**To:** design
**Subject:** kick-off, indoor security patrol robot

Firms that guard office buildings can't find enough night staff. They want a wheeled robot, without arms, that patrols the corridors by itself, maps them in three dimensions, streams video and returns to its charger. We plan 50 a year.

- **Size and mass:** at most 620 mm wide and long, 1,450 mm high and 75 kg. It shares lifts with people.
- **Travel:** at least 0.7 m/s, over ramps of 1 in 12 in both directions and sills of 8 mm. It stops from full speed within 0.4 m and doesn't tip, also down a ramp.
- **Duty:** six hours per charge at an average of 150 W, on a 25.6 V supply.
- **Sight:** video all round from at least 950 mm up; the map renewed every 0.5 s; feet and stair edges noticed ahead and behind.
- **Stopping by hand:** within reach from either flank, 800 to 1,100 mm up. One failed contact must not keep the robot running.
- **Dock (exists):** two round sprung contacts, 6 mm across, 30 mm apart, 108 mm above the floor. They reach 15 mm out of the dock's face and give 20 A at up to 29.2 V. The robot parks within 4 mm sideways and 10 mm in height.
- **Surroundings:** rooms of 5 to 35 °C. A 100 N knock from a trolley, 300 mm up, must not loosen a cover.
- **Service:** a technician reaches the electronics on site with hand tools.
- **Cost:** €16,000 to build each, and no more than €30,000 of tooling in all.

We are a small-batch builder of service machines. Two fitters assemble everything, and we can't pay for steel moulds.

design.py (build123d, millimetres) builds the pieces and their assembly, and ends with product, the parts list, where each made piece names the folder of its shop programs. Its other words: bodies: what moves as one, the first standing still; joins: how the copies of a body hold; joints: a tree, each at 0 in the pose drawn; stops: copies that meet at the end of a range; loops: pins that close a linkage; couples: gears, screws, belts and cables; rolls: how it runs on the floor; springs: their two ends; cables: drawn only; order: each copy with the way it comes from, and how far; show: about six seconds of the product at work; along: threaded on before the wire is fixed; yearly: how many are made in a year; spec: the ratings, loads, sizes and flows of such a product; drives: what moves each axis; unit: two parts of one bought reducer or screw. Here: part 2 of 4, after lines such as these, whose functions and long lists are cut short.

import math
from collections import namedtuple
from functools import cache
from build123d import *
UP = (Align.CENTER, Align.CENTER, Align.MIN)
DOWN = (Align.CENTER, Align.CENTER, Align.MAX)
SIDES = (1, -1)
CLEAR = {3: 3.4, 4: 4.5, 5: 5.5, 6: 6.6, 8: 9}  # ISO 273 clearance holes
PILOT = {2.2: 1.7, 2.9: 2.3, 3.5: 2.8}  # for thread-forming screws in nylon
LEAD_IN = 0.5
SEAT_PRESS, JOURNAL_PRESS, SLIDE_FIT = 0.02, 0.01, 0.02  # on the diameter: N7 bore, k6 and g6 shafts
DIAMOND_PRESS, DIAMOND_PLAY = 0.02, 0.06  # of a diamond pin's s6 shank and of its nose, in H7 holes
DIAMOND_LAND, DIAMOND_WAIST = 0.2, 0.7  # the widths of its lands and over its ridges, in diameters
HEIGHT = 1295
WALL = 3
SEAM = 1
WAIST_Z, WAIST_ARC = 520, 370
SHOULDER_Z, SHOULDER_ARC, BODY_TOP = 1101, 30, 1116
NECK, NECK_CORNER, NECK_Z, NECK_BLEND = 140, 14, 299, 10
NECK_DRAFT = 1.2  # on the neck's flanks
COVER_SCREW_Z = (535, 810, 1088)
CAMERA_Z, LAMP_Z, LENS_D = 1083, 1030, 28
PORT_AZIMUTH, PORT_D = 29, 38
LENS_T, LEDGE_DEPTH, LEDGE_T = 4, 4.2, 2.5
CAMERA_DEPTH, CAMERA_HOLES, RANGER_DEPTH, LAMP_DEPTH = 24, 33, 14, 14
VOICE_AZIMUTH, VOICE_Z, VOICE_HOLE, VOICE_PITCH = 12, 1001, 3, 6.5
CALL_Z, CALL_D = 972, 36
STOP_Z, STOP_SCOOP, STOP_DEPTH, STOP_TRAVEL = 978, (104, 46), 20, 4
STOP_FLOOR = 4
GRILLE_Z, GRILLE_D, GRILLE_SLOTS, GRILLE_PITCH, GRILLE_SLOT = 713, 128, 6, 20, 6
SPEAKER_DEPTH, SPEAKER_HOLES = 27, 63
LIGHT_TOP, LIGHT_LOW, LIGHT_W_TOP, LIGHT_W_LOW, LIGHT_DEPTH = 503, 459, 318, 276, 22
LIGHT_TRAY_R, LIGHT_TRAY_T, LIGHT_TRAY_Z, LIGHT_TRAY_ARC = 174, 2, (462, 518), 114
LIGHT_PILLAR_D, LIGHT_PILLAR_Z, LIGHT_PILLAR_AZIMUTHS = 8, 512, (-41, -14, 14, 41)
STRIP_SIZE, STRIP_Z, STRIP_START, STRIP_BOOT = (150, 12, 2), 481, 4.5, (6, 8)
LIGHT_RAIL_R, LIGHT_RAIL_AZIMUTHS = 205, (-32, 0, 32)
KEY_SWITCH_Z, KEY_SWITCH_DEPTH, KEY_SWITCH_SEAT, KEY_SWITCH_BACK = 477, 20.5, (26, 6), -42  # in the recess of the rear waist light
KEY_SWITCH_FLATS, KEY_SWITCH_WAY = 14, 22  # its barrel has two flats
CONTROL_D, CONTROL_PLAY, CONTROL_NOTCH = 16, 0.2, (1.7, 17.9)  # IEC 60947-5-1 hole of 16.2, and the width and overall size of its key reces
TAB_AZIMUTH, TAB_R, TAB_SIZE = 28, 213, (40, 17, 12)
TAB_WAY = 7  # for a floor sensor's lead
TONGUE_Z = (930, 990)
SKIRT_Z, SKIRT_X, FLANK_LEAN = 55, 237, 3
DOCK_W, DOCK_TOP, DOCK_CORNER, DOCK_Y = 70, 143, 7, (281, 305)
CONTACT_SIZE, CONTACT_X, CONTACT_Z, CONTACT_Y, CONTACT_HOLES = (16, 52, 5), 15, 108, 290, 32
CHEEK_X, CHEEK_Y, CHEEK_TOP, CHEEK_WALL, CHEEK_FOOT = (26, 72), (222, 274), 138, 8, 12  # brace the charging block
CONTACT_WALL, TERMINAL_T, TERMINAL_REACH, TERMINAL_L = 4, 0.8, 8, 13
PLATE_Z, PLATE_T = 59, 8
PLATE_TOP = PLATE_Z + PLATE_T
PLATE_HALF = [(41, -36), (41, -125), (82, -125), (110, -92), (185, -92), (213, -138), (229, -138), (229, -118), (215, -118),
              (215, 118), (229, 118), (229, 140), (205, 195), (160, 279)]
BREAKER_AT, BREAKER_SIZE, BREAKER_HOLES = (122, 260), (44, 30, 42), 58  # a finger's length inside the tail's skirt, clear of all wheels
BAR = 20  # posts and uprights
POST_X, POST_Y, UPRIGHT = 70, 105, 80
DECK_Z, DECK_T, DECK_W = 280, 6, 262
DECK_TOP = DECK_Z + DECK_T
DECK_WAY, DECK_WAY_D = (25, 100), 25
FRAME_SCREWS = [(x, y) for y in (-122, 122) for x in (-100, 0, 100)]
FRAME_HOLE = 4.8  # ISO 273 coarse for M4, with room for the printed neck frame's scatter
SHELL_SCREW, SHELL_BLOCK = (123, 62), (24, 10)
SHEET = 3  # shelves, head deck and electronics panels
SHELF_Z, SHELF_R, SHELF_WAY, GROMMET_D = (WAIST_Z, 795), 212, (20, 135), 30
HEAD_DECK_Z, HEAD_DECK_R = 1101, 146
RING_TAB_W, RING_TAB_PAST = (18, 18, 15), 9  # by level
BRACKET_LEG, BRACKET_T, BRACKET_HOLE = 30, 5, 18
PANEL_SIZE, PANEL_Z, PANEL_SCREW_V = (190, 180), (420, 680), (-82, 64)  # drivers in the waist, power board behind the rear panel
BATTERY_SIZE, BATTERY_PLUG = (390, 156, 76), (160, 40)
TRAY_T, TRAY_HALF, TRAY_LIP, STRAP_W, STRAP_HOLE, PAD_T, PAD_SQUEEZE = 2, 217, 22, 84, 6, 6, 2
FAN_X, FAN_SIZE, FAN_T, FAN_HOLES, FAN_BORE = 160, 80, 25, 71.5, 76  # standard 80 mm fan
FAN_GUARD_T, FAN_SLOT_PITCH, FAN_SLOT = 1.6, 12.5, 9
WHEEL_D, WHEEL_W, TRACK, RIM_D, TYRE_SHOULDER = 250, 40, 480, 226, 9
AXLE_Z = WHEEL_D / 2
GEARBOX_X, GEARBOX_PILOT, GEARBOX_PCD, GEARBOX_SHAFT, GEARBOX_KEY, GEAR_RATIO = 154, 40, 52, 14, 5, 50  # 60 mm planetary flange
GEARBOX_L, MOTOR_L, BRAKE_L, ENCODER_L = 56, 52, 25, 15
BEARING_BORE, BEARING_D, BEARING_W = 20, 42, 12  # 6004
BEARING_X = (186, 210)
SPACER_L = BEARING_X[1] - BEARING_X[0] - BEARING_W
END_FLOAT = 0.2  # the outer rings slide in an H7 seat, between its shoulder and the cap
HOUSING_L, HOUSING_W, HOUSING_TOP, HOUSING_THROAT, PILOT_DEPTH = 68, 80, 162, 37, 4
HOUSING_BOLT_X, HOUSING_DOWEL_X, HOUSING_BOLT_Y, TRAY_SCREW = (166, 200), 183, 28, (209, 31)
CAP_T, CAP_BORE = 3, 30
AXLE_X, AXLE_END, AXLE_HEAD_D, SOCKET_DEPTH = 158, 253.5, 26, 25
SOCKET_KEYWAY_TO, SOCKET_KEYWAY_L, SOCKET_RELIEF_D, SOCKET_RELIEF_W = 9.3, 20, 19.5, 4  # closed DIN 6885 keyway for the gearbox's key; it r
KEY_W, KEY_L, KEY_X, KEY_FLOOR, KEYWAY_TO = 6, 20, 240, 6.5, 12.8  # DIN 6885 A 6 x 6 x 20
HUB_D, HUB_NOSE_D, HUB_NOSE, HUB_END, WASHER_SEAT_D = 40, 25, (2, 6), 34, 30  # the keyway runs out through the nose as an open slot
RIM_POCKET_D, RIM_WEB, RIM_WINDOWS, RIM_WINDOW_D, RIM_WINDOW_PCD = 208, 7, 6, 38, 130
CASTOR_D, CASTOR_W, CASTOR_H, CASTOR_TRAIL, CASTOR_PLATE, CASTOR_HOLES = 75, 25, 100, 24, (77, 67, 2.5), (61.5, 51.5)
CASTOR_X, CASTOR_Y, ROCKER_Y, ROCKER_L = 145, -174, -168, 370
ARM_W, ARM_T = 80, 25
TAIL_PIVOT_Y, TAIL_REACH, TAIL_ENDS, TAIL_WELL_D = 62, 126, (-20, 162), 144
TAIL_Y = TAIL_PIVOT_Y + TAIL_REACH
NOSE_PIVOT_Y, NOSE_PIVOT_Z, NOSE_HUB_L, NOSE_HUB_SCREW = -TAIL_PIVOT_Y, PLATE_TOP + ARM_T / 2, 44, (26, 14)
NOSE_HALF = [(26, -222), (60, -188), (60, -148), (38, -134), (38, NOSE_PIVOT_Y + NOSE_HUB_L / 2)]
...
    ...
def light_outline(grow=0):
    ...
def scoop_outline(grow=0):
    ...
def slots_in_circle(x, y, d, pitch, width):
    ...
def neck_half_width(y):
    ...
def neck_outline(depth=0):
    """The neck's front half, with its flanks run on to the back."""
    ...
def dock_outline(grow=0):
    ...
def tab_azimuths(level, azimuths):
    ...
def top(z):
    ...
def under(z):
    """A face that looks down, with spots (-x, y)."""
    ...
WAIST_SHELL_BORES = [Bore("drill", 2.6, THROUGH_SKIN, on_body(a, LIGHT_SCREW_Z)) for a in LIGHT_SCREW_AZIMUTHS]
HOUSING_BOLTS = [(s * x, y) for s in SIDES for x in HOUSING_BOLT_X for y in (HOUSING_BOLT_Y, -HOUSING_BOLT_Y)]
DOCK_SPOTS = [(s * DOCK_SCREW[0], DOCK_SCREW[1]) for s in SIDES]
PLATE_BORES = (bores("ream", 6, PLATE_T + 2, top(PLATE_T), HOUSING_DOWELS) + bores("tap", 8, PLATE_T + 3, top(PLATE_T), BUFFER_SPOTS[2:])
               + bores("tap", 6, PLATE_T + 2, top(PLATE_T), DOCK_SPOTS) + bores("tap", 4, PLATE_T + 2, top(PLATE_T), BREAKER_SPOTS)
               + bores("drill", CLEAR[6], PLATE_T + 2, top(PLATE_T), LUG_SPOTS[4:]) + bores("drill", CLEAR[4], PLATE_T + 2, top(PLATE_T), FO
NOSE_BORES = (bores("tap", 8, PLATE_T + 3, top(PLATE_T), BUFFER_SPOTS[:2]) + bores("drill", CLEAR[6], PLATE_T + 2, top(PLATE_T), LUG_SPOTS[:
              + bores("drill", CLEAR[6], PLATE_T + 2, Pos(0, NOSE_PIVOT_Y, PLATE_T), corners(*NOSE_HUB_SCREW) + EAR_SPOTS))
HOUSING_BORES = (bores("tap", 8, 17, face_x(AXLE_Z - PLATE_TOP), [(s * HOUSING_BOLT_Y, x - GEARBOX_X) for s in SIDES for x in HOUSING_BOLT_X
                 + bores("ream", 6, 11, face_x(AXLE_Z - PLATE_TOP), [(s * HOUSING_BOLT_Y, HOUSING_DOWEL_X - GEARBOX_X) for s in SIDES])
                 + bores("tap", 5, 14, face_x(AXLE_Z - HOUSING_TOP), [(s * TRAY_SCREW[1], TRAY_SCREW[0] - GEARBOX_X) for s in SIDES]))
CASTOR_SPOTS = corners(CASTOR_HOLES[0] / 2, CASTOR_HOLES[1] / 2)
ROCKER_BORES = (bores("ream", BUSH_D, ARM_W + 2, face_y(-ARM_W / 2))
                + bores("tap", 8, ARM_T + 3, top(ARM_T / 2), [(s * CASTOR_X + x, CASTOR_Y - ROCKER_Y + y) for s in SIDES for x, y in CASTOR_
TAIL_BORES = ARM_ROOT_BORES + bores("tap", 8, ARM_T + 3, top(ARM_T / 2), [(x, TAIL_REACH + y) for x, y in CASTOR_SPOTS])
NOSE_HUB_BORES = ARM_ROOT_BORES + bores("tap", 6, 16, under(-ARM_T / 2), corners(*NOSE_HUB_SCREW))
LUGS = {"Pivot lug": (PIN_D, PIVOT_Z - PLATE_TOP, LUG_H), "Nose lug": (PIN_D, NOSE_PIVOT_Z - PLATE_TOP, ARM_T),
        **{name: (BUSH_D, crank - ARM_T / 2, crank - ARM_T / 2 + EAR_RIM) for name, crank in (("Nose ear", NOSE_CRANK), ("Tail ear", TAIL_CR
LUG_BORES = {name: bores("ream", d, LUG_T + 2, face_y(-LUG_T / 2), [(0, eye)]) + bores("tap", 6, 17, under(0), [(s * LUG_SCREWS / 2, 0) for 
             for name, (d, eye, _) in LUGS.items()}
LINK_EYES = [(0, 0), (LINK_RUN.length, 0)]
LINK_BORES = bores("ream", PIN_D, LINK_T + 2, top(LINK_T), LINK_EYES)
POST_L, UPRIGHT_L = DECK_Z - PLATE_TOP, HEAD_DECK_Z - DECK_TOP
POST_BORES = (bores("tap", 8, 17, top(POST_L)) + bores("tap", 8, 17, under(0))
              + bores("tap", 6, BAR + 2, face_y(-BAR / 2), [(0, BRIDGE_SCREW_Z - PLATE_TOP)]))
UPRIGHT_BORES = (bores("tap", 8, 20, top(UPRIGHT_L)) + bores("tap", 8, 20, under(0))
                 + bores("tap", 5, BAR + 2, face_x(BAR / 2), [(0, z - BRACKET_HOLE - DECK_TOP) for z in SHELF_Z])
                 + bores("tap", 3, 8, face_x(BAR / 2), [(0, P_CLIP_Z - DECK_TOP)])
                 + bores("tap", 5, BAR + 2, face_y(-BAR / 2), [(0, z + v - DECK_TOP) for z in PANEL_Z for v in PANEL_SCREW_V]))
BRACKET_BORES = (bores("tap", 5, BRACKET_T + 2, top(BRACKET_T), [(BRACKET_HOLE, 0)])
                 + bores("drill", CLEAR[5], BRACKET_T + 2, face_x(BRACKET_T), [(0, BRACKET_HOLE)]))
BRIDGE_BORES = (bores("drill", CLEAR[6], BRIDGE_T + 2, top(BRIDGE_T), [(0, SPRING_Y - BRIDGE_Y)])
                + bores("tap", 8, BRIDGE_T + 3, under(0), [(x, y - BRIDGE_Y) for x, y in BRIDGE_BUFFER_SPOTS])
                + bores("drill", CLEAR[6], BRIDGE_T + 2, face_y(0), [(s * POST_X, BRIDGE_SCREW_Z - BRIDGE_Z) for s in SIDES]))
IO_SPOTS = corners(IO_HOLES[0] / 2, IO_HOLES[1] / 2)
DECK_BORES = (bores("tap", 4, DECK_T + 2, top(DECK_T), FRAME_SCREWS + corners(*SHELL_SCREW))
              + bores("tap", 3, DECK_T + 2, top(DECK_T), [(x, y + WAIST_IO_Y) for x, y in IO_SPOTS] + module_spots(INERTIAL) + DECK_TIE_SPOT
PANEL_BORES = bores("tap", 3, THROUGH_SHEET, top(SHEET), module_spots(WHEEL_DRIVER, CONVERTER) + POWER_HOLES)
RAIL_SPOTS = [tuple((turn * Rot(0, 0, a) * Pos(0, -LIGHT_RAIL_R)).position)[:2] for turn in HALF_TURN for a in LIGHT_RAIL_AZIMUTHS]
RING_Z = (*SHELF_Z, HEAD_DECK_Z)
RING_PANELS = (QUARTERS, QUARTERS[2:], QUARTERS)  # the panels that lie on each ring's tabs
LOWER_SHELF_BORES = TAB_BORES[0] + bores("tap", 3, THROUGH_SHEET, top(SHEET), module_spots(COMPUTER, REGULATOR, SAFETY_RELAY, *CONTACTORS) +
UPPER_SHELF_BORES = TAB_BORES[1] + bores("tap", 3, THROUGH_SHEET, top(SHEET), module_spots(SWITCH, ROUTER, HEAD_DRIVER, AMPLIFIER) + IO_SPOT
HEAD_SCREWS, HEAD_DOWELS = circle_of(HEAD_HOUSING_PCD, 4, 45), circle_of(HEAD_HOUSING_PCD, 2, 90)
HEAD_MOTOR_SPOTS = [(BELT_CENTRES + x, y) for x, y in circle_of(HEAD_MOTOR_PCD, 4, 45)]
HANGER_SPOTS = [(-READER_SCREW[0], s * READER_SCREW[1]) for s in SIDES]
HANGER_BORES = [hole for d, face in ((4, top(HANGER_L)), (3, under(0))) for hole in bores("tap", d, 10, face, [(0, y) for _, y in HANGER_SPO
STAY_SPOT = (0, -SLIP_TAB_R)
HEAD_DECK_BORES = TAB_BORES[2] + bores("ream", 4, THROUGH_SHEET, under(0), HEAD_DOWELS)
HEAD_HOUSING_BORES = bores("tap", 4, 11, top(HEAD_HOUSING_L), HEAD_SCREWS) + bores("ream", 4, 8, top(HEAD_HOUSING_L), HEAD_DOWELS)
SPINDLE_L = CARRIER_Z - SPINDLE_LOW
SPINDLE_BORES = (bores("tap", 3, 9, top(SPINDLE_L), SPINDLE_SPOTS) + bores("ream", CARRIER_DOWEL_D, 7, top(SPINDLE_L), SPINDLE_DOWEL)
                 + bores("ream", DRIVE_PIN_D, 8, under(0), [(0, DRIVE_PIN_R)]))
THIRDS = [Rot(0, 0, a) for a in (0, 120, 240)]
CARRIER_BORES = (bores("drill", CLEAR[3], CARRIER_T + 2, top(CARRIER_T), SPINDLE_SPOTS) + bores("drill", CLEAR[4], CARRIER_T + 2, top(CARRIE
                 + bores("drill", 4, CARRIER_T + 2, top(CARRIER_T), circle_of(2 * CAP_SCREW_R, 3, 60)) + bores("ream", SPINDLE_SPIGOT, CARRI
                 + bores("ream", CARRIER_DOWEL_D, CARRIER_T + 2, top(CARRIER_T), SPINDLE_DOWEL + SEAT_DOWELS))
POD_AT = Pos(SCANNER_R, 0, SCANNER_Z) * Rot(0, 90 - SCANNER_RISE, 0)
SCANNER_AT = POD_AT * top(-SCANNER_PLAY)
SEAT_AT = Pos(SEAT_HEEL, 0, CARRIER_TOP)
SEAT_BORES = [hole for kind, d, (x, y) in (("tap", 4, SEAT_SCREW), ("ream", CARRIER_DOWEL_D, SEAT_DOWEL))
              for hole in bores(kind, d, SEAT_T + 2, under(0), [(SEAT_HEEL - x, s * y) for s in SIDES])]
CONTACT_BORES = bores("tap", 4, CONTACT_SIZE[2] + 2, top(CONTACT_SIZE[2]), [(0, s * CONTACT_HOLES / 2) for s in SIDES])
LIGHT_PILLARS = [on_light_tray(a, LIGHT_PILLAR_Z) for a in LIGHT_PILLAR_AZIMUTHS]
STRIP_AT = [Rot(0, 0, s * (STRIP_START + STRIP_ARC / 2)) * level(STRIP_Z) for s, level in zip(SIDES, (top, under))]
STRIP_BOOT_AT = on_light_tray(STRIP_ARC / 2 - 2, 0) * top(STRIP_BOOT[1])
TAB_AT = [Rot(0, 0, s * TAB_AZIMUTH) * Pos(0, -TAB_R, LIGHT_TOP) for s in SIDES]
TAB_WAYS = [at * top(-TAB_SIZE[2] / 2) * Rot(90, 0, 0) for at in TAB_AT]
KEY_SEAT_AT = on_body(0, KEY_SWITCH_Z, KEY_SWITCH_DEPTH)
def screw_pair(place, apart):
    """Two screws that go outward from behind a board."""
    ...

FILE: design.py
@cache
def make_waist_diffuser():
    with BuildPart() as trough:
        add(forward(light_outline(7), WALL + 2))
        add(forward(light_outline(1.5), LIGHT_DEPTH + 1.5))
        add(forward(patch(LIGHT_W_LOW + 10, LIGHT_TOP + 1, WAIST_Z, 2), LIGHT_DEPTH + 7))  # rail under the shelf
        boss(LIGHT_PILLARS, LIGHT_PILLAR_D, LIGHT_RAIL_R - LIGHT_TRAY_R)
        add(forward(light_outline(), LIGHT_DEPTH), mode=Mode.SUBTRACT)
        add(body(NECK_Z, WAIST_Z + BAR, WALL), mode=Mode.INTERSECT)
        sink(LIGHT_PILLARS, PILOT[2.9], 9.5)
        sink([hole.at for hole in WAIST_SHELL_BORES], PILOT[2.2], 12)
        sink([Pos(x, y, WAIST_Z) for x, y in RAIL_SPOTS[:3]], PILOT[3.5], 12)
        sink([at * top(WAIST_Z - LIGHT_TOP) for at in TAB_AT], CLEAR[3], BAR)
        sink([at * top(WAIST_Z - LIGHT_TOP) for at in TAB_AT], 6.5, WAIST_Z - LIGHT_TOP - 5)
        sink(TAB_WAYS, TAB_WAY, BAR)
    return trough.part


def curved_band(radius, thickness, low, high, arc):
    """An upright band about z, with its middle at the front."""
    with BuildPart() as band:
        with BuildSketch(Plane.XZ.rotated((0, 0, -90 - arc / 2))):
            with Locations((radius, low)):
                Rectangle(thickness, high - low, align=Align.MIN)
        revolve(axis=Axis.Z, revolution_arc=arc)
    return band.part


def make_light_tray():  # carries two LED strips, and throws their light back at the diffuser
    with BuildPart() as tray:
        add(curved_band(LIGHT_TRAY_R - LIGHT_TRAY_T, LIGHT_TRAY_T, *LIGHT_TRAY_Z, LIGHT_TRAY_ARC))
        sink([at * top(2 * LIGHT_TRAY_T) for at in LIGHT_PILLARS], CLEAR[3], BAR)
        sink([at * STRIP_BOOT_AT for at in STRIP_AT], STRIP_BOOT[0] + 1, BAR)
        sink(TAB_WAYS, TAB_WAY, TAB_R)
        sink([KEY_SEAT_AT], KEY_SWITCH_WAY, TAB_R)
    return tray.part


def key_barrel_section(play=0):
    with BuildSketch() as section:
        Circle((CONTROL_D + play) / 2)
        Rectangle(KEY_SWITCH_FLATS + play, BAR, mode=Mode.INTERSECT)
    return section.sketch


def stop_barrel_section(play=0):
    """With the lug that keeps the button from turning, or the recess for it."""
    width, overall = [size - CONTROL_PLAY + play for size in CONTROL_NOTCH]
    with BuildSketch() as section:
        Circle((CONTROL_D + play) / 2)
        Rectangle(width, overall - (CONTROL_D + play) / 2, align=(Align.CENTER, Align.MIN))
    return section.sketch


def make_rear_diffuser():  # carries the key switch
    with BuildPart() as trough:
        add(make_waist_diffuser())
        boss([KEY_SEAT_AT], *KEY_SWITCH_SEAT)
        with BuildSketch(Plane(KEY_SEAT_AT)):
            add(key_barrel_section(CONTROL_PLAY))
        extrude(amount=-KEY_SWITCH_SEAT[1], mode=Mode.SUBTRACT)
    return trough.part


def pod(place, glass, opening, depth, screws=0):
    """A tube behind a hole in a panel: a ledge for the glass, and two pillars for the board behind it."""
    boss([place], glass + 3, depth)
    if screws:
        boss([place * Pos(s * screws / 2, 0) for s in SIDES], 6.5, depth)
    sink([place], glass, LEDGE_DEPTH)
    sink([place], opening, depth)
    if screws:
        sink(screw_pair(place * top(-depth), screws), PILOT[2.2], 7)


def camera_pods():
    pod(CAMERA_AT, LENS_D, 22, CAMERA_DEPTH, CAMERA_HOLES)
    pod(on_body(0, LAMP_Z), LENS_D, 25, LAMP_DEPTH, LAMP_HOLES)


def make_camera_carrier():
    with BuildPart() as carrier:
        add(forward(patch(52, LAMP_Z - 19, CAMERA_Z + 16), WALL + 2))
        camera_pods()
        add(chest(WALL), mode=Mode.INTERSECT)
    return carrier.part


def make_front_carrier():
    with BuildPart() as carrier:
        add(forward(patch(124, CALL_Z - 24, CAMERA_Z) + patch(176, CAMERA_Z - 24, CAMERA_Z + 16), WALL + 2))
        camera_pods()
        pod(on_body(0, CALL_Z), CALL_D + 1, 22.3, LEDGE_DEPTH + LEDGE_T)
        for s, seat in zip(SIDES, (28.2, 9.9)):  # intercom speaker and microphone
            pod(on_body(s * PORT_AZIMUTH, CAMERA_Z), PORT_D, 24, RANGER_DEPTH, CAMERA_HOLES)
            pod(on_body(s * VOICE_AZIMUTH, VOICE_Z), 31, seat - 3, 12)
            sink([on_body(s * VOICE_AZIMUTH, VOICE_Z, LEDGE_DEPTH + LEDGE_T)], seat, 12)
        add(chest(WALL), mode=Mode.INTERSECT)
    return carrier.part


STOP_AT = Pos(0, STOP_DEPTH - round(body_radius(STOP_Z)), STOP_Z) * Rot(90, 0, 0)


def make_stop_scoop():
    floor = STOP_AT.position.Y
    with BuildPart() as scoop:
        add(forward(scoop_outline(2)))
        split(bisect_by=Plane.XZ.offset(-floor - STOP_FLOOR))
        add(forward(scoop_outline(7), WALL + 2))
        add(body(WAIST_Z, SHOULDER_Z, WALL), mode=Mode.INTERSECT)
        with BuildPart(mode=Mode.SUBTRACT) as hollow:
            with BuildSketch(Plane.XZ.offset(-floor)):
                add(scoop_outline())
            extrude(amount=2 * STOP_DEPTH)
            fillet(hollow.edges().group_by(Axis.Y)[-1], 5)
        with BuildSketch(Plane(STOP_AT)):
            add(stop_barrel_section(CONTROL_PLAY))
        extrude(amount=-STOP_FLOOR, mode=Mode.SUBTRACT)
    return scoop.part


def make_speaker_mount():  # the slots round the baffle let the cooling air out
    at = on_body(0, GRILLE_Z)
    back = at * top(-SPEAKER_DEPTH)
    pillars = [back * Pos(*spot) * under(0) for spot in corners(SPEAKER_HOLES / 2, SPEAKER_HOLES / 2)]
    with BuildPart() as mount:
        boss([at], GRILLE_D + 16, SPEAKER_DEPTH)
        sink([at], GRILLE_D + 8, SPEAKER_DEPTH - LEDGE_T)
        boss(pillars, 9, 11)
        sink(pillars, PILOT[3.5], 9.5)
        sink([at], 73, SPEAKER_DEPTH)
        with BuildSketch(Plane(back)):
            with PolarLocations(56, 6):
                SlotOverall(42, 10, rotation=90)
        extrude(amount=LEDGE_T, mode=Mode.SUBTRACT)
        add(body(WAIST_Z, SHOULDER_Z, WALL), mode=Mode.INTERSECT)
    return mount.part


def make_panel_tongue():  # tucks the front and rear panels under the side panels
    with BuildPart() as tongue:
        add(forward(patch(36, *TONGUE_Z), 2 * WALL))
        add(body(WAIST_Z, SHOULDER_Z, WALL), mode=Mode.INTERSECT)
    return tongue.part


def glass(hole):
    with BuildPart() as disc:
        with BuildSketch():
            Circle(hole / 2 - 0.2)
        extrude(amount=LENS_T)
    return disc.part


def make_lens():
    return glass(LENS_D)


def make_port_window():
    return glass(PORT_D)


def make_neck_frame():  # bonded into the base cover's collar
    high = NECK_Z - DECK_TOP
    with BuildPart() as frame:
        with BuildSketch():
            add(neck_outline(WALL + 0.3))
        extrude(amount=high)
        with BuildSketch(Plane.XY.offset(WALL)):
            add(neck_outline(2 * WALL))
        extrude(amount=high, mode=Mode.SUBTRACT)
        with Locations(*corners(*SHELL_SCREW)):
            Box(22, SHELL_BLOCK[0], high + SEAM, align=UP)
        with BuildSketch():
            add(neck_outline(24))
        extrude(amount=high + SEAM, mode=Mode.SUBTRACT)
        with Locations(*FRAME_SCREWS, *corners(*SHELL_SCREW)):
            Hole(FRAME_HOLE / 2)
        with Locations(*[Rot(0, 0, a + 45) * Pos(NECK * math.sqrt(2), 0, WALL) for a in QUARTERS]):
            Box(40, 60, high, align=UP, mode=Mode.SUBTRACT)
            Box(26, 60, 2 * high, mode=Mode.SUBTRACT)
        split(bisect_by=Plane.XZ)
        mirror(about=Plane.XZ)
    return frame.part


def make_shell_block():  # bonded to the foot of a waist shell
    reach = (neck_half_width(SHELL_SCREW[1]) - WALL - SHELL_SCREW[0]) * math.cos(math.radians(NECK_DRAFT))
    with BuildPart() as block:
        Box(2 * reach, *SHELL_BLOCK, align=UP)
        fillet(block.edges().filter_by(Axis.Z).group_by(Axis.X)[0], 8)
        Hole(CLEAR[4] / 2)
    return block.part


@cache
def scanner_pod(depth=0):
    with BuildPart() as part:
        for (high, wide, corner), back, drop in ((POD_FACE, 0, 0), (POD_ROOT, POD_DEPTH, POD_DROP)):
            with BuildSketch(Plane(POD_AT * Pos(drop, 0, SCANNER_BASE + CAP_WALL - back - depth))):
                RectangleRounded(high - 1.4 * depth, wide - 1.4 * depth, corner - 0.7 * depth)
        loft()
        if not depth:
            fillet(part.faces().sort_by(POD_AT.z_axis)[-1].edges(), 4)
        split(bisect_by=Plane.XY.offset(CAP_LOW[1] + 1))
    return part.part


def head(depth=0):
    outline = [(r - 1.15 * depth, z) for r, z in (CAP_LOW, CAP_MID, CAP_HIGH)]
    with BuildPart() as part:
        with BuildSketch(Plane.XZ.rotated((0, 0, 60))):
            with BuildLine():
                ThreePointArc(*outline)
                Polyline(outline[2], (0, CAP_HIGH[1]), (0, CAP_LOW[1]), outline[0])
            make_face()
        revolve(axis=Axis.Z)
        if depth:
            split(bisect_by=Plane.XY.offset(CAP_HIGH[1] - depth), keep=Keep.BOTTOM)
        add([turn * scanner_pod(depth) for turn in THIRDS])
    return part.part


CAP_FEET = [turn * Rot(0, 0, 60) * Pos(CAP_SCREW_R, 0, CARRIER_TOP) for turn in THIRDS]


def cap_mouth():  # each arm of the dome rests between two pips; a sixth of a turn brings it to a notch, where it lifts out
    with BuildSketch() as mouth:
        with PolarLocations(CAP_MOUTH_R, 3):
            Rectangle(BAR, CAP_MOUTH_R * math.radians(DOME_SNAP_ARC + 6))
        Circle(CAP_MOUTH_R + 2 * DOME_BARB, mode=Mode.INTERSECT)
        Circle(CAP_MOUTH_R)
        for s in SIDES:
            with PolarLocations(CAP_MOUTH_R + DOME_PIP_R - DOME_PLAY - DOME_BARB, 3, 60 + s * (DOME_SNAP_ARC / 2 + 2)):
                Circle(DOME_PIP_R, mode=Mode.SUBTRACT)
    return mouth.sketch


def make_head_cap():
    with BuildPart() as room:
        add(head(CAP_WALL))
        with Locations(*[at * Pos(14, 0) for at in CAP_FEET]):  # feet on the carrier
            Box(40, 12, 14, align=UP, mode=Mode.SUBTRACT)
    with BuildPart() as cap:
        add(head())
        add(room.part, mode=Mode.SUBTRACT)
        with BuildSketch(Plane.XY.offset(CAP_HIGH[1])):
            add(cap_mouth())
        extrude(amount=-2 * CAP_WALL, mode=Mode.SUBTRACT)
        sink([turn * POD_AT * top(SCANNER_BASE + 2 * CAP_WALL) for turn in THIRDS], SCANNER_W + SCANNER_PLAY, 3 * CAP_WALL)
        sink([at * under(0) for at in CAP_FEET], PILOT[3.5], 12)
    return cap.part


def make_dome():
    seat, centre, arm = CAP_HIGH[1], HEIGHT - DOME_ARC, CAP_MOUTH_R - DOME_PLAY
    catch, barb = seat - CAP_WALL - DOME_PLAY, CAP_MOUTH_R + DOME_BARB
    with BuildPart() as dome:
        with Locations((0, 0, centre)):
            Sphere(DOME_ARC)
            Sphere(DOME_ARC - CAP_WALL, mode=Mode.SUBTRACT)
        split(bisect_by=Plane.XY.offset(seat))
        root = centre + math.sqrt((DOME_ARC - 0.6) ** 2 - arm ** 2)
        for a in (0, 120, 240):  # snap arms
            with BuildSketch(Plane.XZ.rotated((0, 0, a + 60 - DOME_SNAP_ARC / 2))):
                Polygon((arm, root), (arm - DOME_SNAP_T, root), (arm - DOME_SNAP_T, catch - 5), (arm - LEAD_IN, catch - 5),
                        (barb, catch - 1), (barb, catch), (arm, catch), align=None)
            revolve(axis=Axis.Z, revolution_arc=DOME_SNAP_ARC)
    return dome.part


CONTACT_AT = [Pos(s * CONTACT_X, CONTACT_Y, CONTACT_Z) * Rot(-90, 0, 0) for s in SIDES]
CONTACT_SCREWS = [at * Pos(0, CONTACT_HOLES / 2) * under(-CONTACT_WALL) for at in CONTACT_AT]
TERMINALS = [at * Pos(0, -CONTACT_HOLES / 2) * under(0) for at in CONTACT_AT]  # straight on the brass, so that no nylon creeps in the joint


def dock_cheeks():  # two gusseted feet lead a knock on the block into the base plate
    (inner, outer), (toe, heel) = CHEEK_X, CHEEK_Y
    with BuildPart() as cheeks:
        with BuildSketch(Plane.YZ.offset(inner)):
            Polygon((toe, PLATE_TOP), (heel, PLATE_TOP), (heel, CHEEK_TOP), (heel - CHEEK_WALL, CHEEK_TOP), (toe, PLATE_TOP + CHEEK_FOOT), align=None)
        extrude(amount=outer - inner)
        with Locations((inner + CHEEK_WALL, toe, PLATE_TOP + CHEEK_FOOT)):
            Box(outer - inner - 2 * CHEEK_WALL, heel - toe - CHEEK_WALL, CHEEK_TOP, align=Align.MIN, mode=Mode.SUBTRACT)
        with Locations((inner, heel, PLATE_TOP)):
            Box(DOCK_W / 2 - inner, DOCK_Y[0] - heel, CHEEK_TOP - PLATE_TOP - 2, align=Align.MIN)
        sink([Pos(0, TAIL_Y, CHEEK_TOP)], TAIL_WELL_D, CHEEK_TOP)
        mirror(about=Plane.YZ)
    return cheeks.part


def make_charging_block():
    with BuildPart() as block:
        with BuildSketch(Plane.XZ.offset(-DOCK_Y[1])):
            add(dock_outline())
        extrude(amount=DOCK_Y[1] - DOCK_Y[0])
        split(bisect_by=Plane.XY.offset(SKIRT_Z))
        chamfer(block.edges().group_by(Axis.Y)[-1], 2)
        add(dock_cheeks())
        sink([Pos(x, y) * under(PLATE_TOP) for x, y in DOCK_SPOTS], CLEAR[6], CHEEK_FOOT)
        with Locations(*CONTACT_AT):
            Box(CONTACT_SIZE[0] + 1, CONTACT_SIZE[1] + 1, BAR, align=UP, mode=Mode.SUBTRACT)
        with Locations(*[at * top(-CONTACT_WALL) for at in CONTACT_AT]):
            Box(CONTACT_SIZE[0], CONTACT_SIZE[1], BAR, align=DOWN, mode=Mode.SUBTRACT)
        sink(CONTACT_SCREWS, CLEAR[4], CONTACT_WALL)
        sink([at * Pos(0, y, CONTACT_WALL) for at in TERMINALS for y in (0, TERMINAL_REACH)], 11, CONTACT_WALL)
    return block.part


def make_charging_contact():
    with BuildPart() as contact:
        with BuildSketch():
            RectangleRounded(*CONTACT_SIZE[:2], 3)
        extrude(amount=CONTACT_SIZE[2])
        drill(CONTACT_BORES)
    return contact.part


# ---- Chassis


def pierce(d, spots):
    """Round holes in the sketch being drawn."""
    with Locations(*spots):
        Circle(d / 2, mode=Mode.SUBTRACT)


def make_base_plate():
    with BuildPart() as plate:
        with BuildSketch() as outline:
            Polygon(*PLATE_HALF, *[(-x, y) for x, y in reversed(PLATE_HALF)], align=None)
            fillet(outline.vertices(), 4)
            pierce(TAIL_WELL_D, [(0, TAIL_Y)])
            pierce(CLEAR[8], HOUSING_BOLTS + corners(POST_X, POST_Y))
            with Locations(BREAKER_AT):
                RectangleRounded(32, 22, 3, mode=Mode.SUBTRACT)
        extrude(amount=PLATE_T)
        drill(PLATE_BORES)
    return plate.part

def make_drive_housing():  # z along the axle from the gearbox's face, x downward
    seat, seat_r = BEARING_X[0] - GEARBOX_X - END_FLOAT, BEARING_D / 2
    with BuildPart() as housing:
        with Locations((AXLE_Z - HOUSING_TOP, 0, 0)):
            Box(HOUSING_TOP - PLATE_TOP, HOUSING_W, HOUSING_L, align=(Align.MIN, Align.CENTER, Align.MIN))
        add(turned([(0, 0), (GEARBOX_PILOT / 2 + LEAD_IN, 0), (GEARBOX_PILOT / 2, LEAD_IN), (GEARBOX_PILOT / 2, PILOT_DEPTH),
                    (HOUSING_THROAT / 2, PILOT_DEPTH), (HOUSING_THROAT / 2, seat), (seat_r, seat), (seat_r, HOUSING_L - LEAD_IN),
                    (seat_r + LEAD_IN, HOUSING_L), (0, HOUSING_L)]), mode=Mode.SUBTRACT)
        with Locations(*circle_of(GEARBOX_PCD, 4, 45)):
            Hole(CLEAR[5] / 2)
        drill(HOUSING_BORES)
    return housing.part


def make_bearing_cap():
    with BuildPart() as cap:
        with BuildSketch():
            Circle(GEARBOX_PCD / 2 + 8)
            pierce(CAP_BORE, [(0, 0)])
            pierce(CLEAR[5], circle_of(GEARBOX_PCD, 4, 45))
        extrude(amount=CAP_T)
    return cap.part


AXLE_L, AXLE_SHOULDER, AXLE_TAP = AXLE_END - AXLE_X, BEARING_X[0] - AXLE_X, 17
AXLE_R, HUB_SEAT_R, HUB_SEAT = (BEARING_BORE + JOURNAL_PRESS) / 2, (BEARING_BORE - SLIDE_FIT) / 2, BEARING_X[1] + BEARING_W - AXLE_X
AXLE_OUTLINE = [(AXLE_HEAD_D / 2 - LEAD_IN, 0), (AXLE_HEAD_D / 2, LEAD_IN), (AXLE_HEAD_D / 2, AXLE_SHOULDER), (AXLE_R, AXLE_SHOULDER),
                (AXLE_R, HUB_SEAT - LEAD_IN), (HUB_SEAT_R, HUB_SEAT), (HUB_SEAT_R, AXLE_L - 1), (HUB_SEAT_R - LEAD_IN, AXLE_L)]


def make_axle():
    with BuildPart() as axle:
        add(turned([*AXLE_OUTLINE, (0, AXLE_L), (0, SOCKET_DEPTH), (GEARBOX_SHAFT / 2, SOCKET_DEPTH), (GEARBOX_SHAFT / 2, LEAD_IN), (GEARBOX_SHAFT / 2 + LEAD_IN, 0)]))
        sink([under(SOCKET_KEYWAY_L)], SOCKET_RELIEF_D, SOCKET_RELIEF_W)
        Box(SOCKET_KEYWAY_TO, GEARBOX_KEY, SOCKET_KEYWAY_L, align=(Align.MIN, Align.CENTER, Align.MIN), mode=Mode.SUBTRACT)
        with BuildSketch(Plane.YZ.offset(KEY_FLOOR)):
            with Locations((0, KEY_X - AXLE_X)):
                SlotOverall(KEY_L, KEY_W, rotation=90)
        extrude(amount=AXLE_HEAD_D, mode=Mode.SUBTRACT)
        drill(bores("tap", 8, AXLE_TAP, top(AXLE_L)))
    return axle.part


INNER_SPACER = (AXLE_HEAD_D, BEARING_BORE + 0.2, SPACER_L, 0.3)
HEAD_SPACER = (HEAD_BEARING[1] - 0.2, HEAD_THROAT - 1, HEAD_SPACER_L, 0.3)


def make_inner_spacer():
    return ring(*INNER_SPACER)


def make_wheel_rim():
    floor, bore = WHEEL_W - RIM_WEB, BEARING_BORE / 2
    with BuildPart() as rim:
        add(turned([(RIM_D / 2, 0), (RIM_D / 2, WHEEL_W), (WASHER_SEAT_D / 2, WHEEL_W), (WASHER_SEAT_D / 2, HUB_END), (bore, HUB_END),
                    (bore, HUB_NOSE[0] + LEAD_IN), (bore + LEAD_IN, HUB_NOSE[0]), (HUB_NOSE_D / 2, HUB_NOSE[0]), (HUB_NOSE_D / 2, HUB_NOSE[1]),
                    (HUB_D / 2, HUB_NOSE[1]), (HUB_D / 2, floor), (RIM_POCKET_D / 2, floor), (RIM_POCKET_D / 2, 0)]))
        with Locations(*circle_of(RIM_WINDOW_PCD, RIM_WINDOWS)):
            Hole(RIM_WINDOW_D / 2)
        Box(KEYWAY_TO, KEY_W, WHEEL_W, align=(Align.MIN, Align.CENTER, Align.MIN), mode=Mode.SUBTRACT)
    return rim.part


def make_tyre():
    with BuildPart() as tyre:
        with BuildSketch(Plane.XZ) as section:
            with Locations((RIM_D / 2, 0)):
                Rectangle((WHEEL_D - RIM_D) / 2, WHEEL_W, align=Align.MIN)
            fillet(section.vertices().group_by(Axis.X)[-1], TYRE_SHOULDER)
        revolve(axis=Axis.Z)
    return tyre.part


def make_rocker():
    with BuildPart() as rocker:
        Box(ROCKER_L, ARM_W, ARM_T)
        drill(ROCKER_BORES)
    return rocker.part


def make_tail_arm():
    with BuildPart() as arm:
        with Locations((0, sum(TAIL_ENDS) / 2, 0)):
            Box(ARM_W, TAIL_ENDS[1] - TAIL_ENDS[0], ARM_T)
        sink([Pos(0, SPRING_Y - TAIL_PIVOT_Y, ARM_T / 2)], *SPRING_POCKET)
        sink([Pos(0, TAIL_BUFFER_Y - TAIL_PIVOT_Y) * under(-ARM_T / 2)], *TAIL_BUFFER_SEAT)
        drill(TAIL_BORES)
    return arm.part


def make_nose_arm():
    with BuildPart() as arm:
        with BuildSketch() as outline:
            Polygon(*NOSE_HALF, *[(-x, y) for x, y in reversed(NOSE_HALF)], align=None)
            fillet(outline.vertices(), 4)
        extrude(amount=PLATE_T)
        drill(NOSE_BORES)
    return arm.part


def make_nose_hub():
    with BuildPart() as hub:
        Box(ARM_W, NOSE_HUB_L, ARM_T)
        drill(NOSE_HUB_BORES)
    return hub.part


def lug(name):
    with BuildPart() as part:
        Box(LUG_W, LUG_T, LUGS[name][2], align=UP)
        drill(LUG_BORES[name])
    return part.part


def make_pivot_lug():
    return lug("Pivot lug")


def make_nose_lug():
    return lug("Nose lug")


def make_nose_ear():
    return lug("Nose ear")


def make_tail_ear():
    return lug("Tail ear")


def make_link_plate():
    with BuildPart() as link:
        with BuildSketch() as outline:
            with BuildLine(mode=Mode.PRIVATE) as middle:
                SagittaArc(*LINK_EYES, -LINK_BOW)
            SlotArc(middle.wire(), LINK_W)
            with Locations(*LINK_EYES):
                Circle(LINK_EYE_D / 2)
            fillet([v for v in outline.vertices() if abs(v.Y) > 1], LINK_W)
        extrude(amount=LINK_T)
        drill(LINK_BORES)
    return link.part


PIN_R, PIN_HEAD, PIN_TIP, CLIP_D = (PIN_D - 0.04) / 2, (18, 3), 5, 9  # DIN 6799 size 9


def clip_groove(grip):
    return grip + 0.1, grip + 1.25


def pin_outline(grip):
    return [(PIN_HEAD[0] / 2, -PIN_HEAD[1]), (PIN_HEAD[0] / 2, 0), (PIN_R, 0), (PIN_R, grip + PIN_TIP - 1), (PIN_R - 1, grip + PIN_TIP)]


def headed_pin(grip):
    low, high = clip_groove(grip)
    with BuildPart() as pin:
        add(turned([(0, -PIN_HEAD[1]), *pin_outline(grip), (0, grip + PIN_TIP)]))
        add(top(low) * ring(PIN_HEAD[0], CLIP_D, high - low), mode=Mode.SUBTRACT)
    return pin.part


def make_pivot_pin():
    return headed_pin(PIN_GRIP)


def make_link_pin():
    return headed_pin(LINK_GRIP)


PEG_OUTLINE, PEG_TAP = [(PEG_D / 2 - 1, 0), (PEG_D / 2, 3), (PEG_D / 2, PEG_L)], 15


def make_spring_peg():  # guides the tail spring
    with BuildPart() as peg:
        add(turned([(0, 0), *PEG_OUTLINE, (0, PEG_L)]))
        drill(bores("tap", 6, PEG_TAP, top(PEG_L)))
    return peg.part


def make_tail_spring():
    return ring(SPRING_D, SPRING_D - 2 * SPRING_WIRE, BRIDGE_Z - SPRING_Z)


def angle_section(leg, wall):
    with BuildSketch() as section:
        Rectangle(leg, wall, align=Align.MIN)
        Rectangle(wall, leg, align=Align.MIN)
    return section.sketch


def make_spring_bridge():
    with BuildPart() as bridge:
        with BuildSketch(Plane.YZ):
            add(angle_section(BRIDGE_LEG, BRIDGE_T))
        extrude(amount=POST_X + BAR / 2, both=True)
        drill(BRIDGE_BORES)
    return bridge.part


def make_shelf_bracket():
    with BuildPart() as bracket:
        with BuildSketch(Plane.XZ):
            add(angle_section(BRACKET_LEG, BRACKET_T))
        extrude(amount=BAR / 2, both=True)
        drill(BRACKET_BORES)
    return bracket.part


TRAY_SIDE = (BATTERY_SIZE[1] + TRAY_T) / 2 + TRAY_T
TRAY_LINE = [(-TRAY_SIDE, TRAY_LIP), (-TRAY_SIDE, TRAY_T / 2), (TRAY_SIDE, TRAY_T / 2), (TRAY_SIDE, TRAY_LIP)]
STRAP_SIDE, STRAP_HIGH = (BATTERY_SIZE[0] + TRAY_T) / 2 + LEAD_IN, BATTERY_SIZE[2] + PAD_T - PAD_SQUEEZE + TRAY_T / 2
STRAP_LINE = [(-TRAY_HALF, TRAY_T / 2), (-STRAP_SIDE, TRAY_T / 2), (-STRAP_SIDE, STRAP_HIGH),
              (STRAP_SIDE, STRAP_HIGH), (STRAP_SIDE, TRAY_T / 2), (TRAY_HALF, TRAY_T / 2)]


def make_battery_tray():
    with BuildPart() as tray:
        with BuildSketch(Plane.YZ):
            add(bent(TRAY_LINE, TRAY_T))
        extrude(amount=TRAY_HALF, both=True)
        with Locations(*corners(*TRAY_SCREW)):
            Hole(CLEAR[5] / 2)
    return tray.part


def make_battery_strap():
    with BuildPart() as strap:
        with BuildSketch(Plane.XZ):
            add(bent(STRAP_LINE, TRAY_T))
        extrude(amount=STRAP_W / 2, both=True)
        with Locations(*corners(*TRAY_SCREW)):
            Hole(STRAP_HOLE / 2)
    return strap.part


def make_battery_pad():
    with BuildPart() as pad:
        with BuildSketch():
            RectangleRounded(BATTERY_SIZE[0] - BAR, STRAP_W - 4, 5)
        extrude(amount=PAD_T)
    return pad.part


def make_post():
    with BuildPart() as post:
        Box(BAR, BAR, POST_L, align=UP)
        drill(POST_BORES)
    return post.part


def make_upright():
    with BuildPart() as upright:
        Box(BAR, BAR, UPRIGHT_L, align=UP)
        drill(UPRIGHT_BORES)
    return upright.part


def make_waist_deck():
    with BuildPart() as deck:
        with BuildSketch():
            RectangleRounded(DECK_W, DECK_W, BAR)
            pierce(CLEAR[8], corners(POST_X, POST_Y) + corners(UPRIGHT, UPRIGHT))
            pierce(DECK_WAY_D, corners(*DECK_WAY))
            with Locations((-90, 0), (90, 0)):  # cooling air from the open underside
                SlotOverall(100, 36, rotation=90, mode=Mode.SUBTRACT)
        extrude(amount=DECK_T)
        drill(DECK_BORES)
    return deck.part


def make_electronics_panel():
    with BuildPart() as panel:
        with BuildSketch():
            RectangleRounded(*PANEL_SIZE, 6)
            pierce(CLEAR[5], [(s * UPRIGHT, v) for s in SIDES for v in PANEL_SCREW_V])
        extrude(amount=SHEET)
        drill(PANEL_BORES)
    return panel.part


def tab_sag(level):
    """A flat tab meets the curved panel with its edges; its middle lies this much deeper."""
    return (RING_TAB_W[level] / 2) ** 2 / (2 * body_radius(COVER_SCREW_Z[level], WALL))


def tab_line(level):
    """The middle line (radius, height) of a ring's tab, which leans as the panel does."""
    place = on_body(0, COVER_SCREW_Z[level], WALL + tab_sag(level) + SHEET / 2)
    screw, tip = [(-p.Y, p.Z - RING_Z[level]) for p in (place.position, (place * Pos(0, RING_TAB_PAST if level < 2 else -RING_TAB_PAST)).position)]
    knee = screw[0] + (screw[1] - SHEET / 2) * math.tan(math.radians(body_lean(COVER_SCREW_Z[level])))
    return [((SHELF_R if level < 2 else HEAD_DECK_R) - 5, SHEET / 2), (knee, SHEET / 2), tip]


def tabbed_ring(level, outline, holes):
    with BuildPart() as plate:
        extrude(outline, amount=SHEET)
        with BuildSketch(*[Plane.XZ.rotated((0, 0, a - 90)) for a in tab_azimuths(level, RING_PANELS[level])]):
            add(bent(tab_line(level), SHEET))
        extrude(amount=RING_TAB_W[level] / 2, both=True)
        drill(holes)
    return plate.part


BRACKET_SPOTS = corners(UPRIGHT + BAR / 2 + BRACKET_HOLE, UPRIGHT)


def shelf_outline(level):
    with BuildSketch() as outline:
        Circle(SHELF_R)
        with Locations(*corners(UPRIGHT, UPRIGHT)):
            RectangleRounded(BAR + 1, BAR + 1, 1, mode=Mode.SUBTRACT)
        pierce(CLEAR[5], BRACKET_SPOTS)
        pierce(GROMMET_D, corners(*SHELF_WAY))
        if level:
            pierce(64, corners(110, 130))  # cooling air
        else:
            for s in SIDES:
                add(slots_in_circle(s * FAN_X, 0, FAN_BORE, FAN_SLOT_PITCH, FAN_SLOT), mode=Mode.SUBTRACT)
            pierce(4, RAIL_SPOTS)
            pierce(14, corners(*SHELL_SCREW))  # for the driver
    return outline.sketch


def make_lower_shelf():
    return tabbed_ring(0, shelf_outline(0), LOWER_SHELF_BORES)


def make_upper_shelf():
    return tabbed_ring(1, shelf_outline(1), UPPER_SHELF_BORES)


# ---- Head drive


def head_deck_outline():
    with BuildSketch() as outline:
        Circle(HEAD_DECK_R)
        pierce(HEAD_THROAT, [(0, 0)])
        pierce(CLEAR[8], corners(UPRIGHT, UPRIGHT))
        pierce(CLEAR[4], [*HEAD_SCREWS, STAY_SPOT])
        pierce(HANGER_HOLE, HANGER_SPOTS)  # the hanger slides until the reader meets the housing
        with Locations((BELT_CENTRES, 0)):  # the motor slides to tension the belt
            SlotCenterToCenter(BELT_TAKE_UP, HEAD_MOTOR_BOSS + 0.3, mode=Mode.SUBTRACT)
        with Locations(*HEAD_MOTOR_SPOTS):
            SlotCenterToCenter(BELT_TAKE_UP, CLEAR[3], mode=Mode.SUBTRACT)
    return outline.sketch


def make_head_deck():
    return tabbed_ring(2, head_deck_outline(), HEAD_DECK_BORES)


HEAD_SEAT = HEAD_HOUSING_L - 2 * HEAD_BEARING[2] - HEAD_SPACER_L
HEAD_SEAT_R = (HEAD_BEARING[1] - SEAT_PRESS) / 2
HEAD_HOUSING_INSIDE = [(HEAD_THROAT / 2, 0), (HEAD_THROAT / 2, HEAD_SEAT), (HEAD_SEAT_R, HEAD_SEAT),
                       (HEAD_SEAT_R, HEAD_HOUSING_L - LEAD_IN), (HEAD_SEAT_R + LEAD_IN, HEAD_HOUSING_L)]


def make_head_housing():
    with BuildPart() as housing:
        add(turned([*HEAD_HOUSING_INSIDE, (HEAD_HOUSING_D / 2, HEAD_HOUSING_L), (HEAD_HOUSING_D / 2, 0)]))
        drill(HEAD_HOUSING_BORES)
    return housing.part


def make_head_spacer():
    return ring(*HEAD_SPACER)


# The upper bearing is pressed on and the lower one slides. The nut clamps the keyed encoder ring to a shoulder, and the wave washer on it preloads the pair
JOURNAL_R, SPINDLE_R, COLLAR_Z = (HEAD_BEARING[0] + JOURNAL_PRESS) / 2, (HEAD_BEARING[0] - SLIDE_FIT) / 2, HEAD_DECK_Z - SPINDLE_LOW
SPINDLE_RELIEF = (32.6, SPINDLE_THREAD, SPINDLE_THREAD + 3)  # after the M35 x 1.5 thread
THREAD_R, RING_SEAT_R, RING_SHOULDER = ENCODER_BORE / 2, (ENCODER_BORE - SLIDE_FIT) / 2, ENCODER_Z + ENCODER_H - SPINDLE_LOW
SPINDLE_FOOT = [(THREAD_R - 1.2, 0), (THREAD_R, 1.2), (THREAD_R, SPINDLE_RELIEF[1]), (RING_SEAT_R, SPINDLE_RELIEF[2]),
                (RING_SEAT_R, RING_SHOULDER), (SPINDLE_R - LEAD_IN, RING_SHOULDER), (SPINDLE_R, RING_SHOULDER + LEAD_IN),
                (SPINDLE_R, COLLAR_Z - HEAD_BEARING[2] - 1), (JOURNAL_R, COLLAR_Z - HEAD_BEARING[2]), (JOURNAL_R, COLLAR_Z), (SPINDLE_COLLAR[0] / 2, COLLAR_Z)]
# Keyway and flat: middle, length, width and floor
SPINDLE_POCKETS = [(RING_KEY_Z - SPINDLE_LOW, RING_KEY_L, RING_KEY_W, RING_KEY_FLOOR), (SET_FLAT_Z - SPINDLE_LOW, SET_FLAT_L, SET_FLAT_W, SET_FLAT_R)]
SPINDLE_NOSE = [(SPINDLE_COLLAR[0] / 2, COLLAR_Z + SPINDLE_COLLAR[1]), (SPINDLE_R, COLLAR_Z + SPINDLE_COLLAR[1]),
                (SPINDLE_R, SPINDLE_L - LEAD_IN), (SPINDLE_R - LEAD_IN, SPINDLE_L), (SPINDLE_SPIGOT / 2 - 0.02, SPINDLE_L),
                (SPINDLE_SPIGOT / 2 - 0.02, SPINDLE_L + 2), (SPINDLE_SPIGOT / 2 - LEAD_IN, SPINDLE_L + 2.5)]


def make_head_spindle():
    with BuildPart() as spindle:
        add(turned([(SPINDLE_BORE / 2, 0), *SPINDLE_FOOT, *SPINDLE_NOSE, (SPINDLE_BORE / 2, SPINDLE_NOSE[-1][1])]))
        add(top(SPINDLE_RELIEF[1]) * ring(SPINDLE_COLLAR[0], SPINDLE_RELIEF[0], SPINDLE_RELIEF[2] - SPINDLE_RELIEF[1]), mode=Mode.SUBTRACT)
        for middle, length, width, floor in SPINDLE_POCKETS:
            with BuildSketch(Plane.YZ.offset(floor)):
                with Locations((0, middle)):
                    SlotOverall(length, width, rotation=90)
            extrude(amount=SPINDLE_R, mode=Mode.SUBTRACT)
        drill(SPINDLE_BORES)
    return spindle.part


def make_encoder_hanger():  # carries the reader under the deck
    with BuildPart() as hanger:
        Box(BAR, HANGER_W, HANGER_L, align=UP)
        drill(HANGER_BORES)
    return hanger.part


def make_scanner_carrier():
    with BuildPart() as carrier:
        with BuildSketch():
            Circle(CARRIER_R)
            pierce(80, circle_of(156, 3, 60))
        extrude(amount=CARRIER_T)
        drill(CARRIER_BORES)
    return carrier.part


SEAT_FACE, SEAT_TIP, SEAT_W, SEAT_WAY = SEAT_AT.inverse() * SCANNER_AT, SCANNER_W / 2, SCANNER_W + 2, 14


def seat_line():
    tip = (SEAT_FACE * Pos(-SEAT_TIP, 0, -SEAT_T / 2)).position
    return [(0, SEAT_T / 2), (tip.X + (tip.Z - SEAT_T / 2) * math.tan(math.radians(SCANNER_RISE)), SEAT_T / 2), (tip.X, tip.Z)]


def make_scanner_seat():
    with BuildPart() as seat:
        with BuildSketch(Plane.XZ):
            add(bent(seat_line(), SEAT_T))
        extrude(amount=SEAT_W / 2, both=True)
        sink([SEAT_FACE], SEAT_WAY, SEAT_T)
        sink([SEAT_FACE * Pos(0, s * SCANNER_HOLES / 2) for s in SIDES], CLEAR[3], SEAT_T)
        drill(SEAT_BORES)
    return seat.part


# ---- Circuit boards


def bare_board(size, hole, spots):
    with BuildPart() as board:
        with BuildSketch():
            Rectangle(*size)
            pierce(hole, spots)
        extrude(amount=BOARD_T)
    return board.part


def make_power_board():
    with BuildPart() as board:
        add(bare_board(POWER_BOARD, 3.2, POWER_HOLES))
        with Locations(POWER_PLUGS["contactors"]), Locations(*[(s * SOCKET_PEG[0], SOCKET_PEG[1]) for s in SIDES]):
            Hole(SOCKET_PEG_D / 2)
    return board.part


def make_sensor_board():
    return bare_board(IO_BOARD, 3.2, IO_SPOTS)


def make_lamp_board():
    return bare_board(LAMP_BOARD, 2.7, [(s * LAMP_HOLES / 2, 0) for s in SIDES])


# ---- Bought parts


def socket_screw(d, length, head, high, key, button=False):
    with BuildPart() as screw:
        Cylinder(head / 2, high, align=UP)
        fillet(screw.edges().group_by(Axis.Z)[-1], high * (0.8 if button else 0.1))
        Cylinder(d / 2, length, align=DOWN)
        with BuildSketch(Plane.XY.offset(high)):
            RegularPolygon(key / 2, 6, major_radius=False)
        extrude(amount=-high / 2, mode=Mode.SUBTRACT)
    return screw.part


@cache
def cap_screw(d, length):  # ISO 4762
    head, key = {3: (5.5, 2.5), 4: (7, 3), 5: (8.5, 4), 6: (10, 5), 8: (13, 6)}[d]
    return socket_screw(d, length, head, d, key)


@cache
def button_screw(d, length):  # ISO 7380
    head, key = {3: (5.7, 2), 4: (7.6, 2.5), 8: (14, 5)}[d]
    return socket_screw(d, length, head, 0.55 * d, key, button=True)


@cache
def tapping_screw(d, length):  # ISO 7049; its cross recess is drawn as a socket
    return socket_screw(d, length, 1.9 * d, 0.83 * d, 0.5 * d, button=True)


def dowel(d, length):  # ISO 2338
    with BuildPart() as pin:
        Cylinder(d / 2, length, align=UP)
        chamfer(pin.edges().filter_by(GeomType.CIRCLE), LEAD_IN)
    return pin.part


def diamond_pin(d, length, proud):  # clocks a piece about a dowel or spigot that lies along y; it is pressed in with its lands across that line
    shank, shank_r = length - proud - LEAD_IN, (d + DIAMOND_PRESS) / 2
    r, land = (d - DIAMOND_PLAY) / 2, DIAMOND_LAND * d / 2
    half = [(r, -land), (r, land), (0, DIAMOND_WAIST * d / 2)]
    with BuildPart() as pin:
        add(turned([(0, 0), (shank_r - LEAD_IN, 0), (shank_r, LEAD_IN), (shank_r, shank),
                    (r, shank), (r, length - LEAD_IN), (r - LEAD_IN, length), (0, length)]))
        with BuildSketch(Plane.XY.offset(shank)):
            Circle(d)
            Polygon(*half, *[(-x, -y) for x, y in half], align=None, mode=Mode.SUBTRACT)
        extrude(amount=length - shank, mode=Mode.SUBTRACT)
    return pin.part


def stepped(*steps, bore=0):
    """A round part from (diameter, from z, to z) steps."""
    with BuildPart() as part:
        for d, low, high in steps:
            boss([top(high)], d, high - low)
        if bore:
            Hole(bore / 2)
    return part.part


def make_e_clip():  # DIN 6799
    with BuildPart() as clip:
        add(ring(18.5, CLIP_D, 1.1))
        Box(BAR, 7.6, 3, align=(Align.MIN, Align.CENTER, Align.CENTER), mode=Mode.SUBTRACT)
    return clip.part


def make_standoff():  # M3, male and female
    with BuildPart() as standoff:
        with BuildSketch():
            RegularPolygon(2.75, 6, major_radius=False)
        extrude(amount=-STANDOFF_L)
        boss([top(-STANDOFF_L)], 3, 6)
        sink([top(0)], 3, 6)
    return standoff.part


def make_slip_ring_stay():  # M4, female at both ends
    with BuildPart() as stay:
        with BuildSketch():
            RegularPolygon(3.5, 6, major_radius=False)
        extrude(amount=STAY_L)
        sink([top(STAY_L), under(0)], 4, 10)
    return stay.part


def parallel_key(width, length):
    with BuildPart() as key:
        with BuildSketch(Plane.YZ):
            SlotOverall(length, width, rotation=90)
        extrude(amount=width)
    return key.part


def make_gearbox_case():
    with BuildPart() as case:
        add(stepped((60, -GEARBOX_L, 0), (GEARBOX_PILOT - 0.03, 0, 3), bore=8.2))
        sink([top(3)], GEARBOX_SHAFT + 0.1, 20)
        sink([top(-13.9)], 46, 16.2)
        sink([Pos(*spot) for spot in circle_of(GEARBOX_PCD, 4, 45)], 5, 11)
    return case.part


def make_gearbox_output():
    with BuildPart() as output:
        add(stepped((45, -30, -14), (GEARBOX_SHAFT - SLIDE_FIT, -14, 25)))
        with BuildSketch(Plane.YZ):
            with Locations((0, 15)):
                SlotOverall(18, GEARBOX_KEY, rotation=90)
        extrude(amount=GEARBOX_SHAFT / 2 + 2)
    return output.part


MOTOR_Z, BRAKE_Z, MOTOR_ENCODER_Z = -GEARBOX_L, -GEARBOX_L - MOTOR_L, -GEARBOX_L - MOTOR_L - BRAKE_L
MOTOR_CANS = [(70, MOTOR_L), (56, BRAKE_L), (46, ENCODER_L)]


def can_plug(index, side):
    d, length = MOTOR_CANS[index]
    return Pos(0, -side * (d / 2 + 6), -length / 2) * Rot(90 * side, 0, 0)


def motor_can(index):
    """Stator, brake or encoder, with a socket on each side."""
    d, length = MOTOR_CANS[index]
    with BuildPart() as can:
        boss([top(0)], d, length)
        chamfer(can.edges().filter_by(GeomType.CIRCLE), 1)
        boss([can_plug(index, s) for s in SIDES], 11, 8)
        sink([top(0)], 8.1, length)
        sink([top(-4)], d - 25, length - 8)
    return can.part


def make_motor_rotor():  # magnet drum, brake disc and code disc on one shaft
    discs = [(d - 26, z - length + 4.2, z - 4.2) for (d, length), z in zip(MOTOR_CANS, (MOTOR_Z, BRAKE_Z, MOTOR_ENCODER_Z))]
    return stepped((8, MOTOR_ENCODER_Z - ENCODER_L + 1, -30.5), *discs)


CASTOR_AXLE = Pos(0, CASTOR_TRAIL, CASTOR_D / 2 - CASTOR_H) * Rot(0, 90, 0)

def make_castor_plate():
    with BuildPart() as plate:
        with BuildSketch():
            RectangleRounded(*CASTOR_PLATE[:2], 6)
            pierce(8.2, CASTOR_SPOTS)
        extrude(amount=-CASTOR_PLATE[2])
        add(stepped((46, -6.8, -CASTOR_PLATE[2]), (10, -14.2, -6.8), (15, -16.6, -14.2)))  # upper race and king pin
    return plate.part


def make_castor_fork():
    crown = -11.5
    with BuildPart() as fork:
        with BuildSketch(Plane.XZ):
            with Locations((0, crown - CASTOR_H)):
                RectangleRounded(37, 2 * CASTOR_H, 6)
                RectangleRounded(32, 2 * CASTOR_H - 5, 3.5, mode=Mode.SUBTRACT)
        extrude(amount=CASTOR_D, both=True)
        with BuildSketch(Plane.YZ) as side:
            Polygon((25, crown), (-25, crown), (-25, crown - 9), (CASTOR_TRAIL - 4, -73), (CASTOR_TRAIL + 14, -73), align=None)
            fillet(side.vertices().group_by(Axis.Y)[0], 8)
        extrude(amount=CASTOR_D, both=True, mode=Mode.INTERSECT)
        boss([top(-7)], 50, 4.5)
        sink([top(-7)], 10.2, 8)
        with Locations(CASTOR_AXLE):
            Cylinder(4, 40)
        for s in SIDES:
            with BuildSketch(Plane(CASTOR_AXLE).offset(s * 18.5)):
                RegularPolygon(6.5, 6, major_radius=False)
            extrude(amount=s * 5)
    return fork.part


def make_castor_wheel():
    with BuildPart() as wheel:
        Cylinder(CASTOR_D / 2, CASTOR_W)
        fillet(wheel.edges().filter_by(GeomType.CIRCLE), 4)
        sink([top(CASTOR_W / 2), under(-CASTOR_W / 2)], 50, 7)
        Cylinder(9, 31.6)
        Hole(4.1)
    return wheel.part


BREAKER_PLUGS = [Pos(s * 13, 0, BREAKER_SIZE[2] + 5) for s in SIDES]


def make_main_breaker():
    with BuildPart() as breaker:
        Box(*BREAKER_SIZE, align=UP)
        Box(BREAKER_HOLES + 12, BREAKER_SIZE[1], 2, align=UP)
        Box(28, 18, 11, align=DOWN)  # its rocker, in a sealing boot, is reached from below
        boss(BREAKER_PLUGS, 14, 5)
        sink([Pos(s * BREAKER_HOLES / 2, 0, 2) for s in SIDES], CLEAR[4], 2)
    return breaker.part


BATTERY_SOCKETS = [Pos(s * BATTERY_PLUG[0], BATTERY_SIZE[1] / 2 + 10, BATTERY_PLUG[1]) * Rot(-90, 0, 0) for s in SIDES]  # power; switch input and thermistor


def make_battery():
    with BuildPart() as battery:
        Box(*BATTERY_SIZE, align=UP)
        fillet(battery.edges(), 4)
        with Locations(*BATTERY_SOCKETS):
            Box(18, 14, 12, align=DOWN)
    return battery.part


def module_plug(module, index):
    (length, width, high), (face, spot) = module.size, module.plugs[index]
    if face == "top":
        return Pos(*spot, high + PLUG_H)
    s = 1 if face[0] == "+" else -1
    if face[1] == "x":
        return Pos(s * (length / 2 + PLUG_H), spot, high / 2) * Rot(0, 90 * s, 90)
    return Pos(spot, s * (width / 2 + PLUG_H), high / 2) * Rot(-90 * s, 0, 0)


def module_case(module, fins=0):
    length, width, high = module.size
    with BuildPart() as case:
        Box(length, width, high, align=UP)
        fillet(case.edges().filter_by(Axis.Z), 2)
        Box(length + 24, width - 4, 2, align=UP)
        sink([Pos(*spot, 2) for spot in module_holes(module)], CLEAR[3], 2)
        if fins:
            with Locations(top(high)), GridLocations(length / (fins + 1), 0, fins, 1):
                Box(length / (fins + 1) - 2.5, width, high / 4, align=DOWN, mode=Mode.SUBTRACT)
        with Locations(*[module_plug(module, k) for k in range(len(module.plugs))]):
            Box(11, 9, PLUG_H, align=DOWN)
    return case.part


FAN_LEAD = Pos(-FAN_SIZE / 2, 0, 8) * Rot(0, -90, 0)
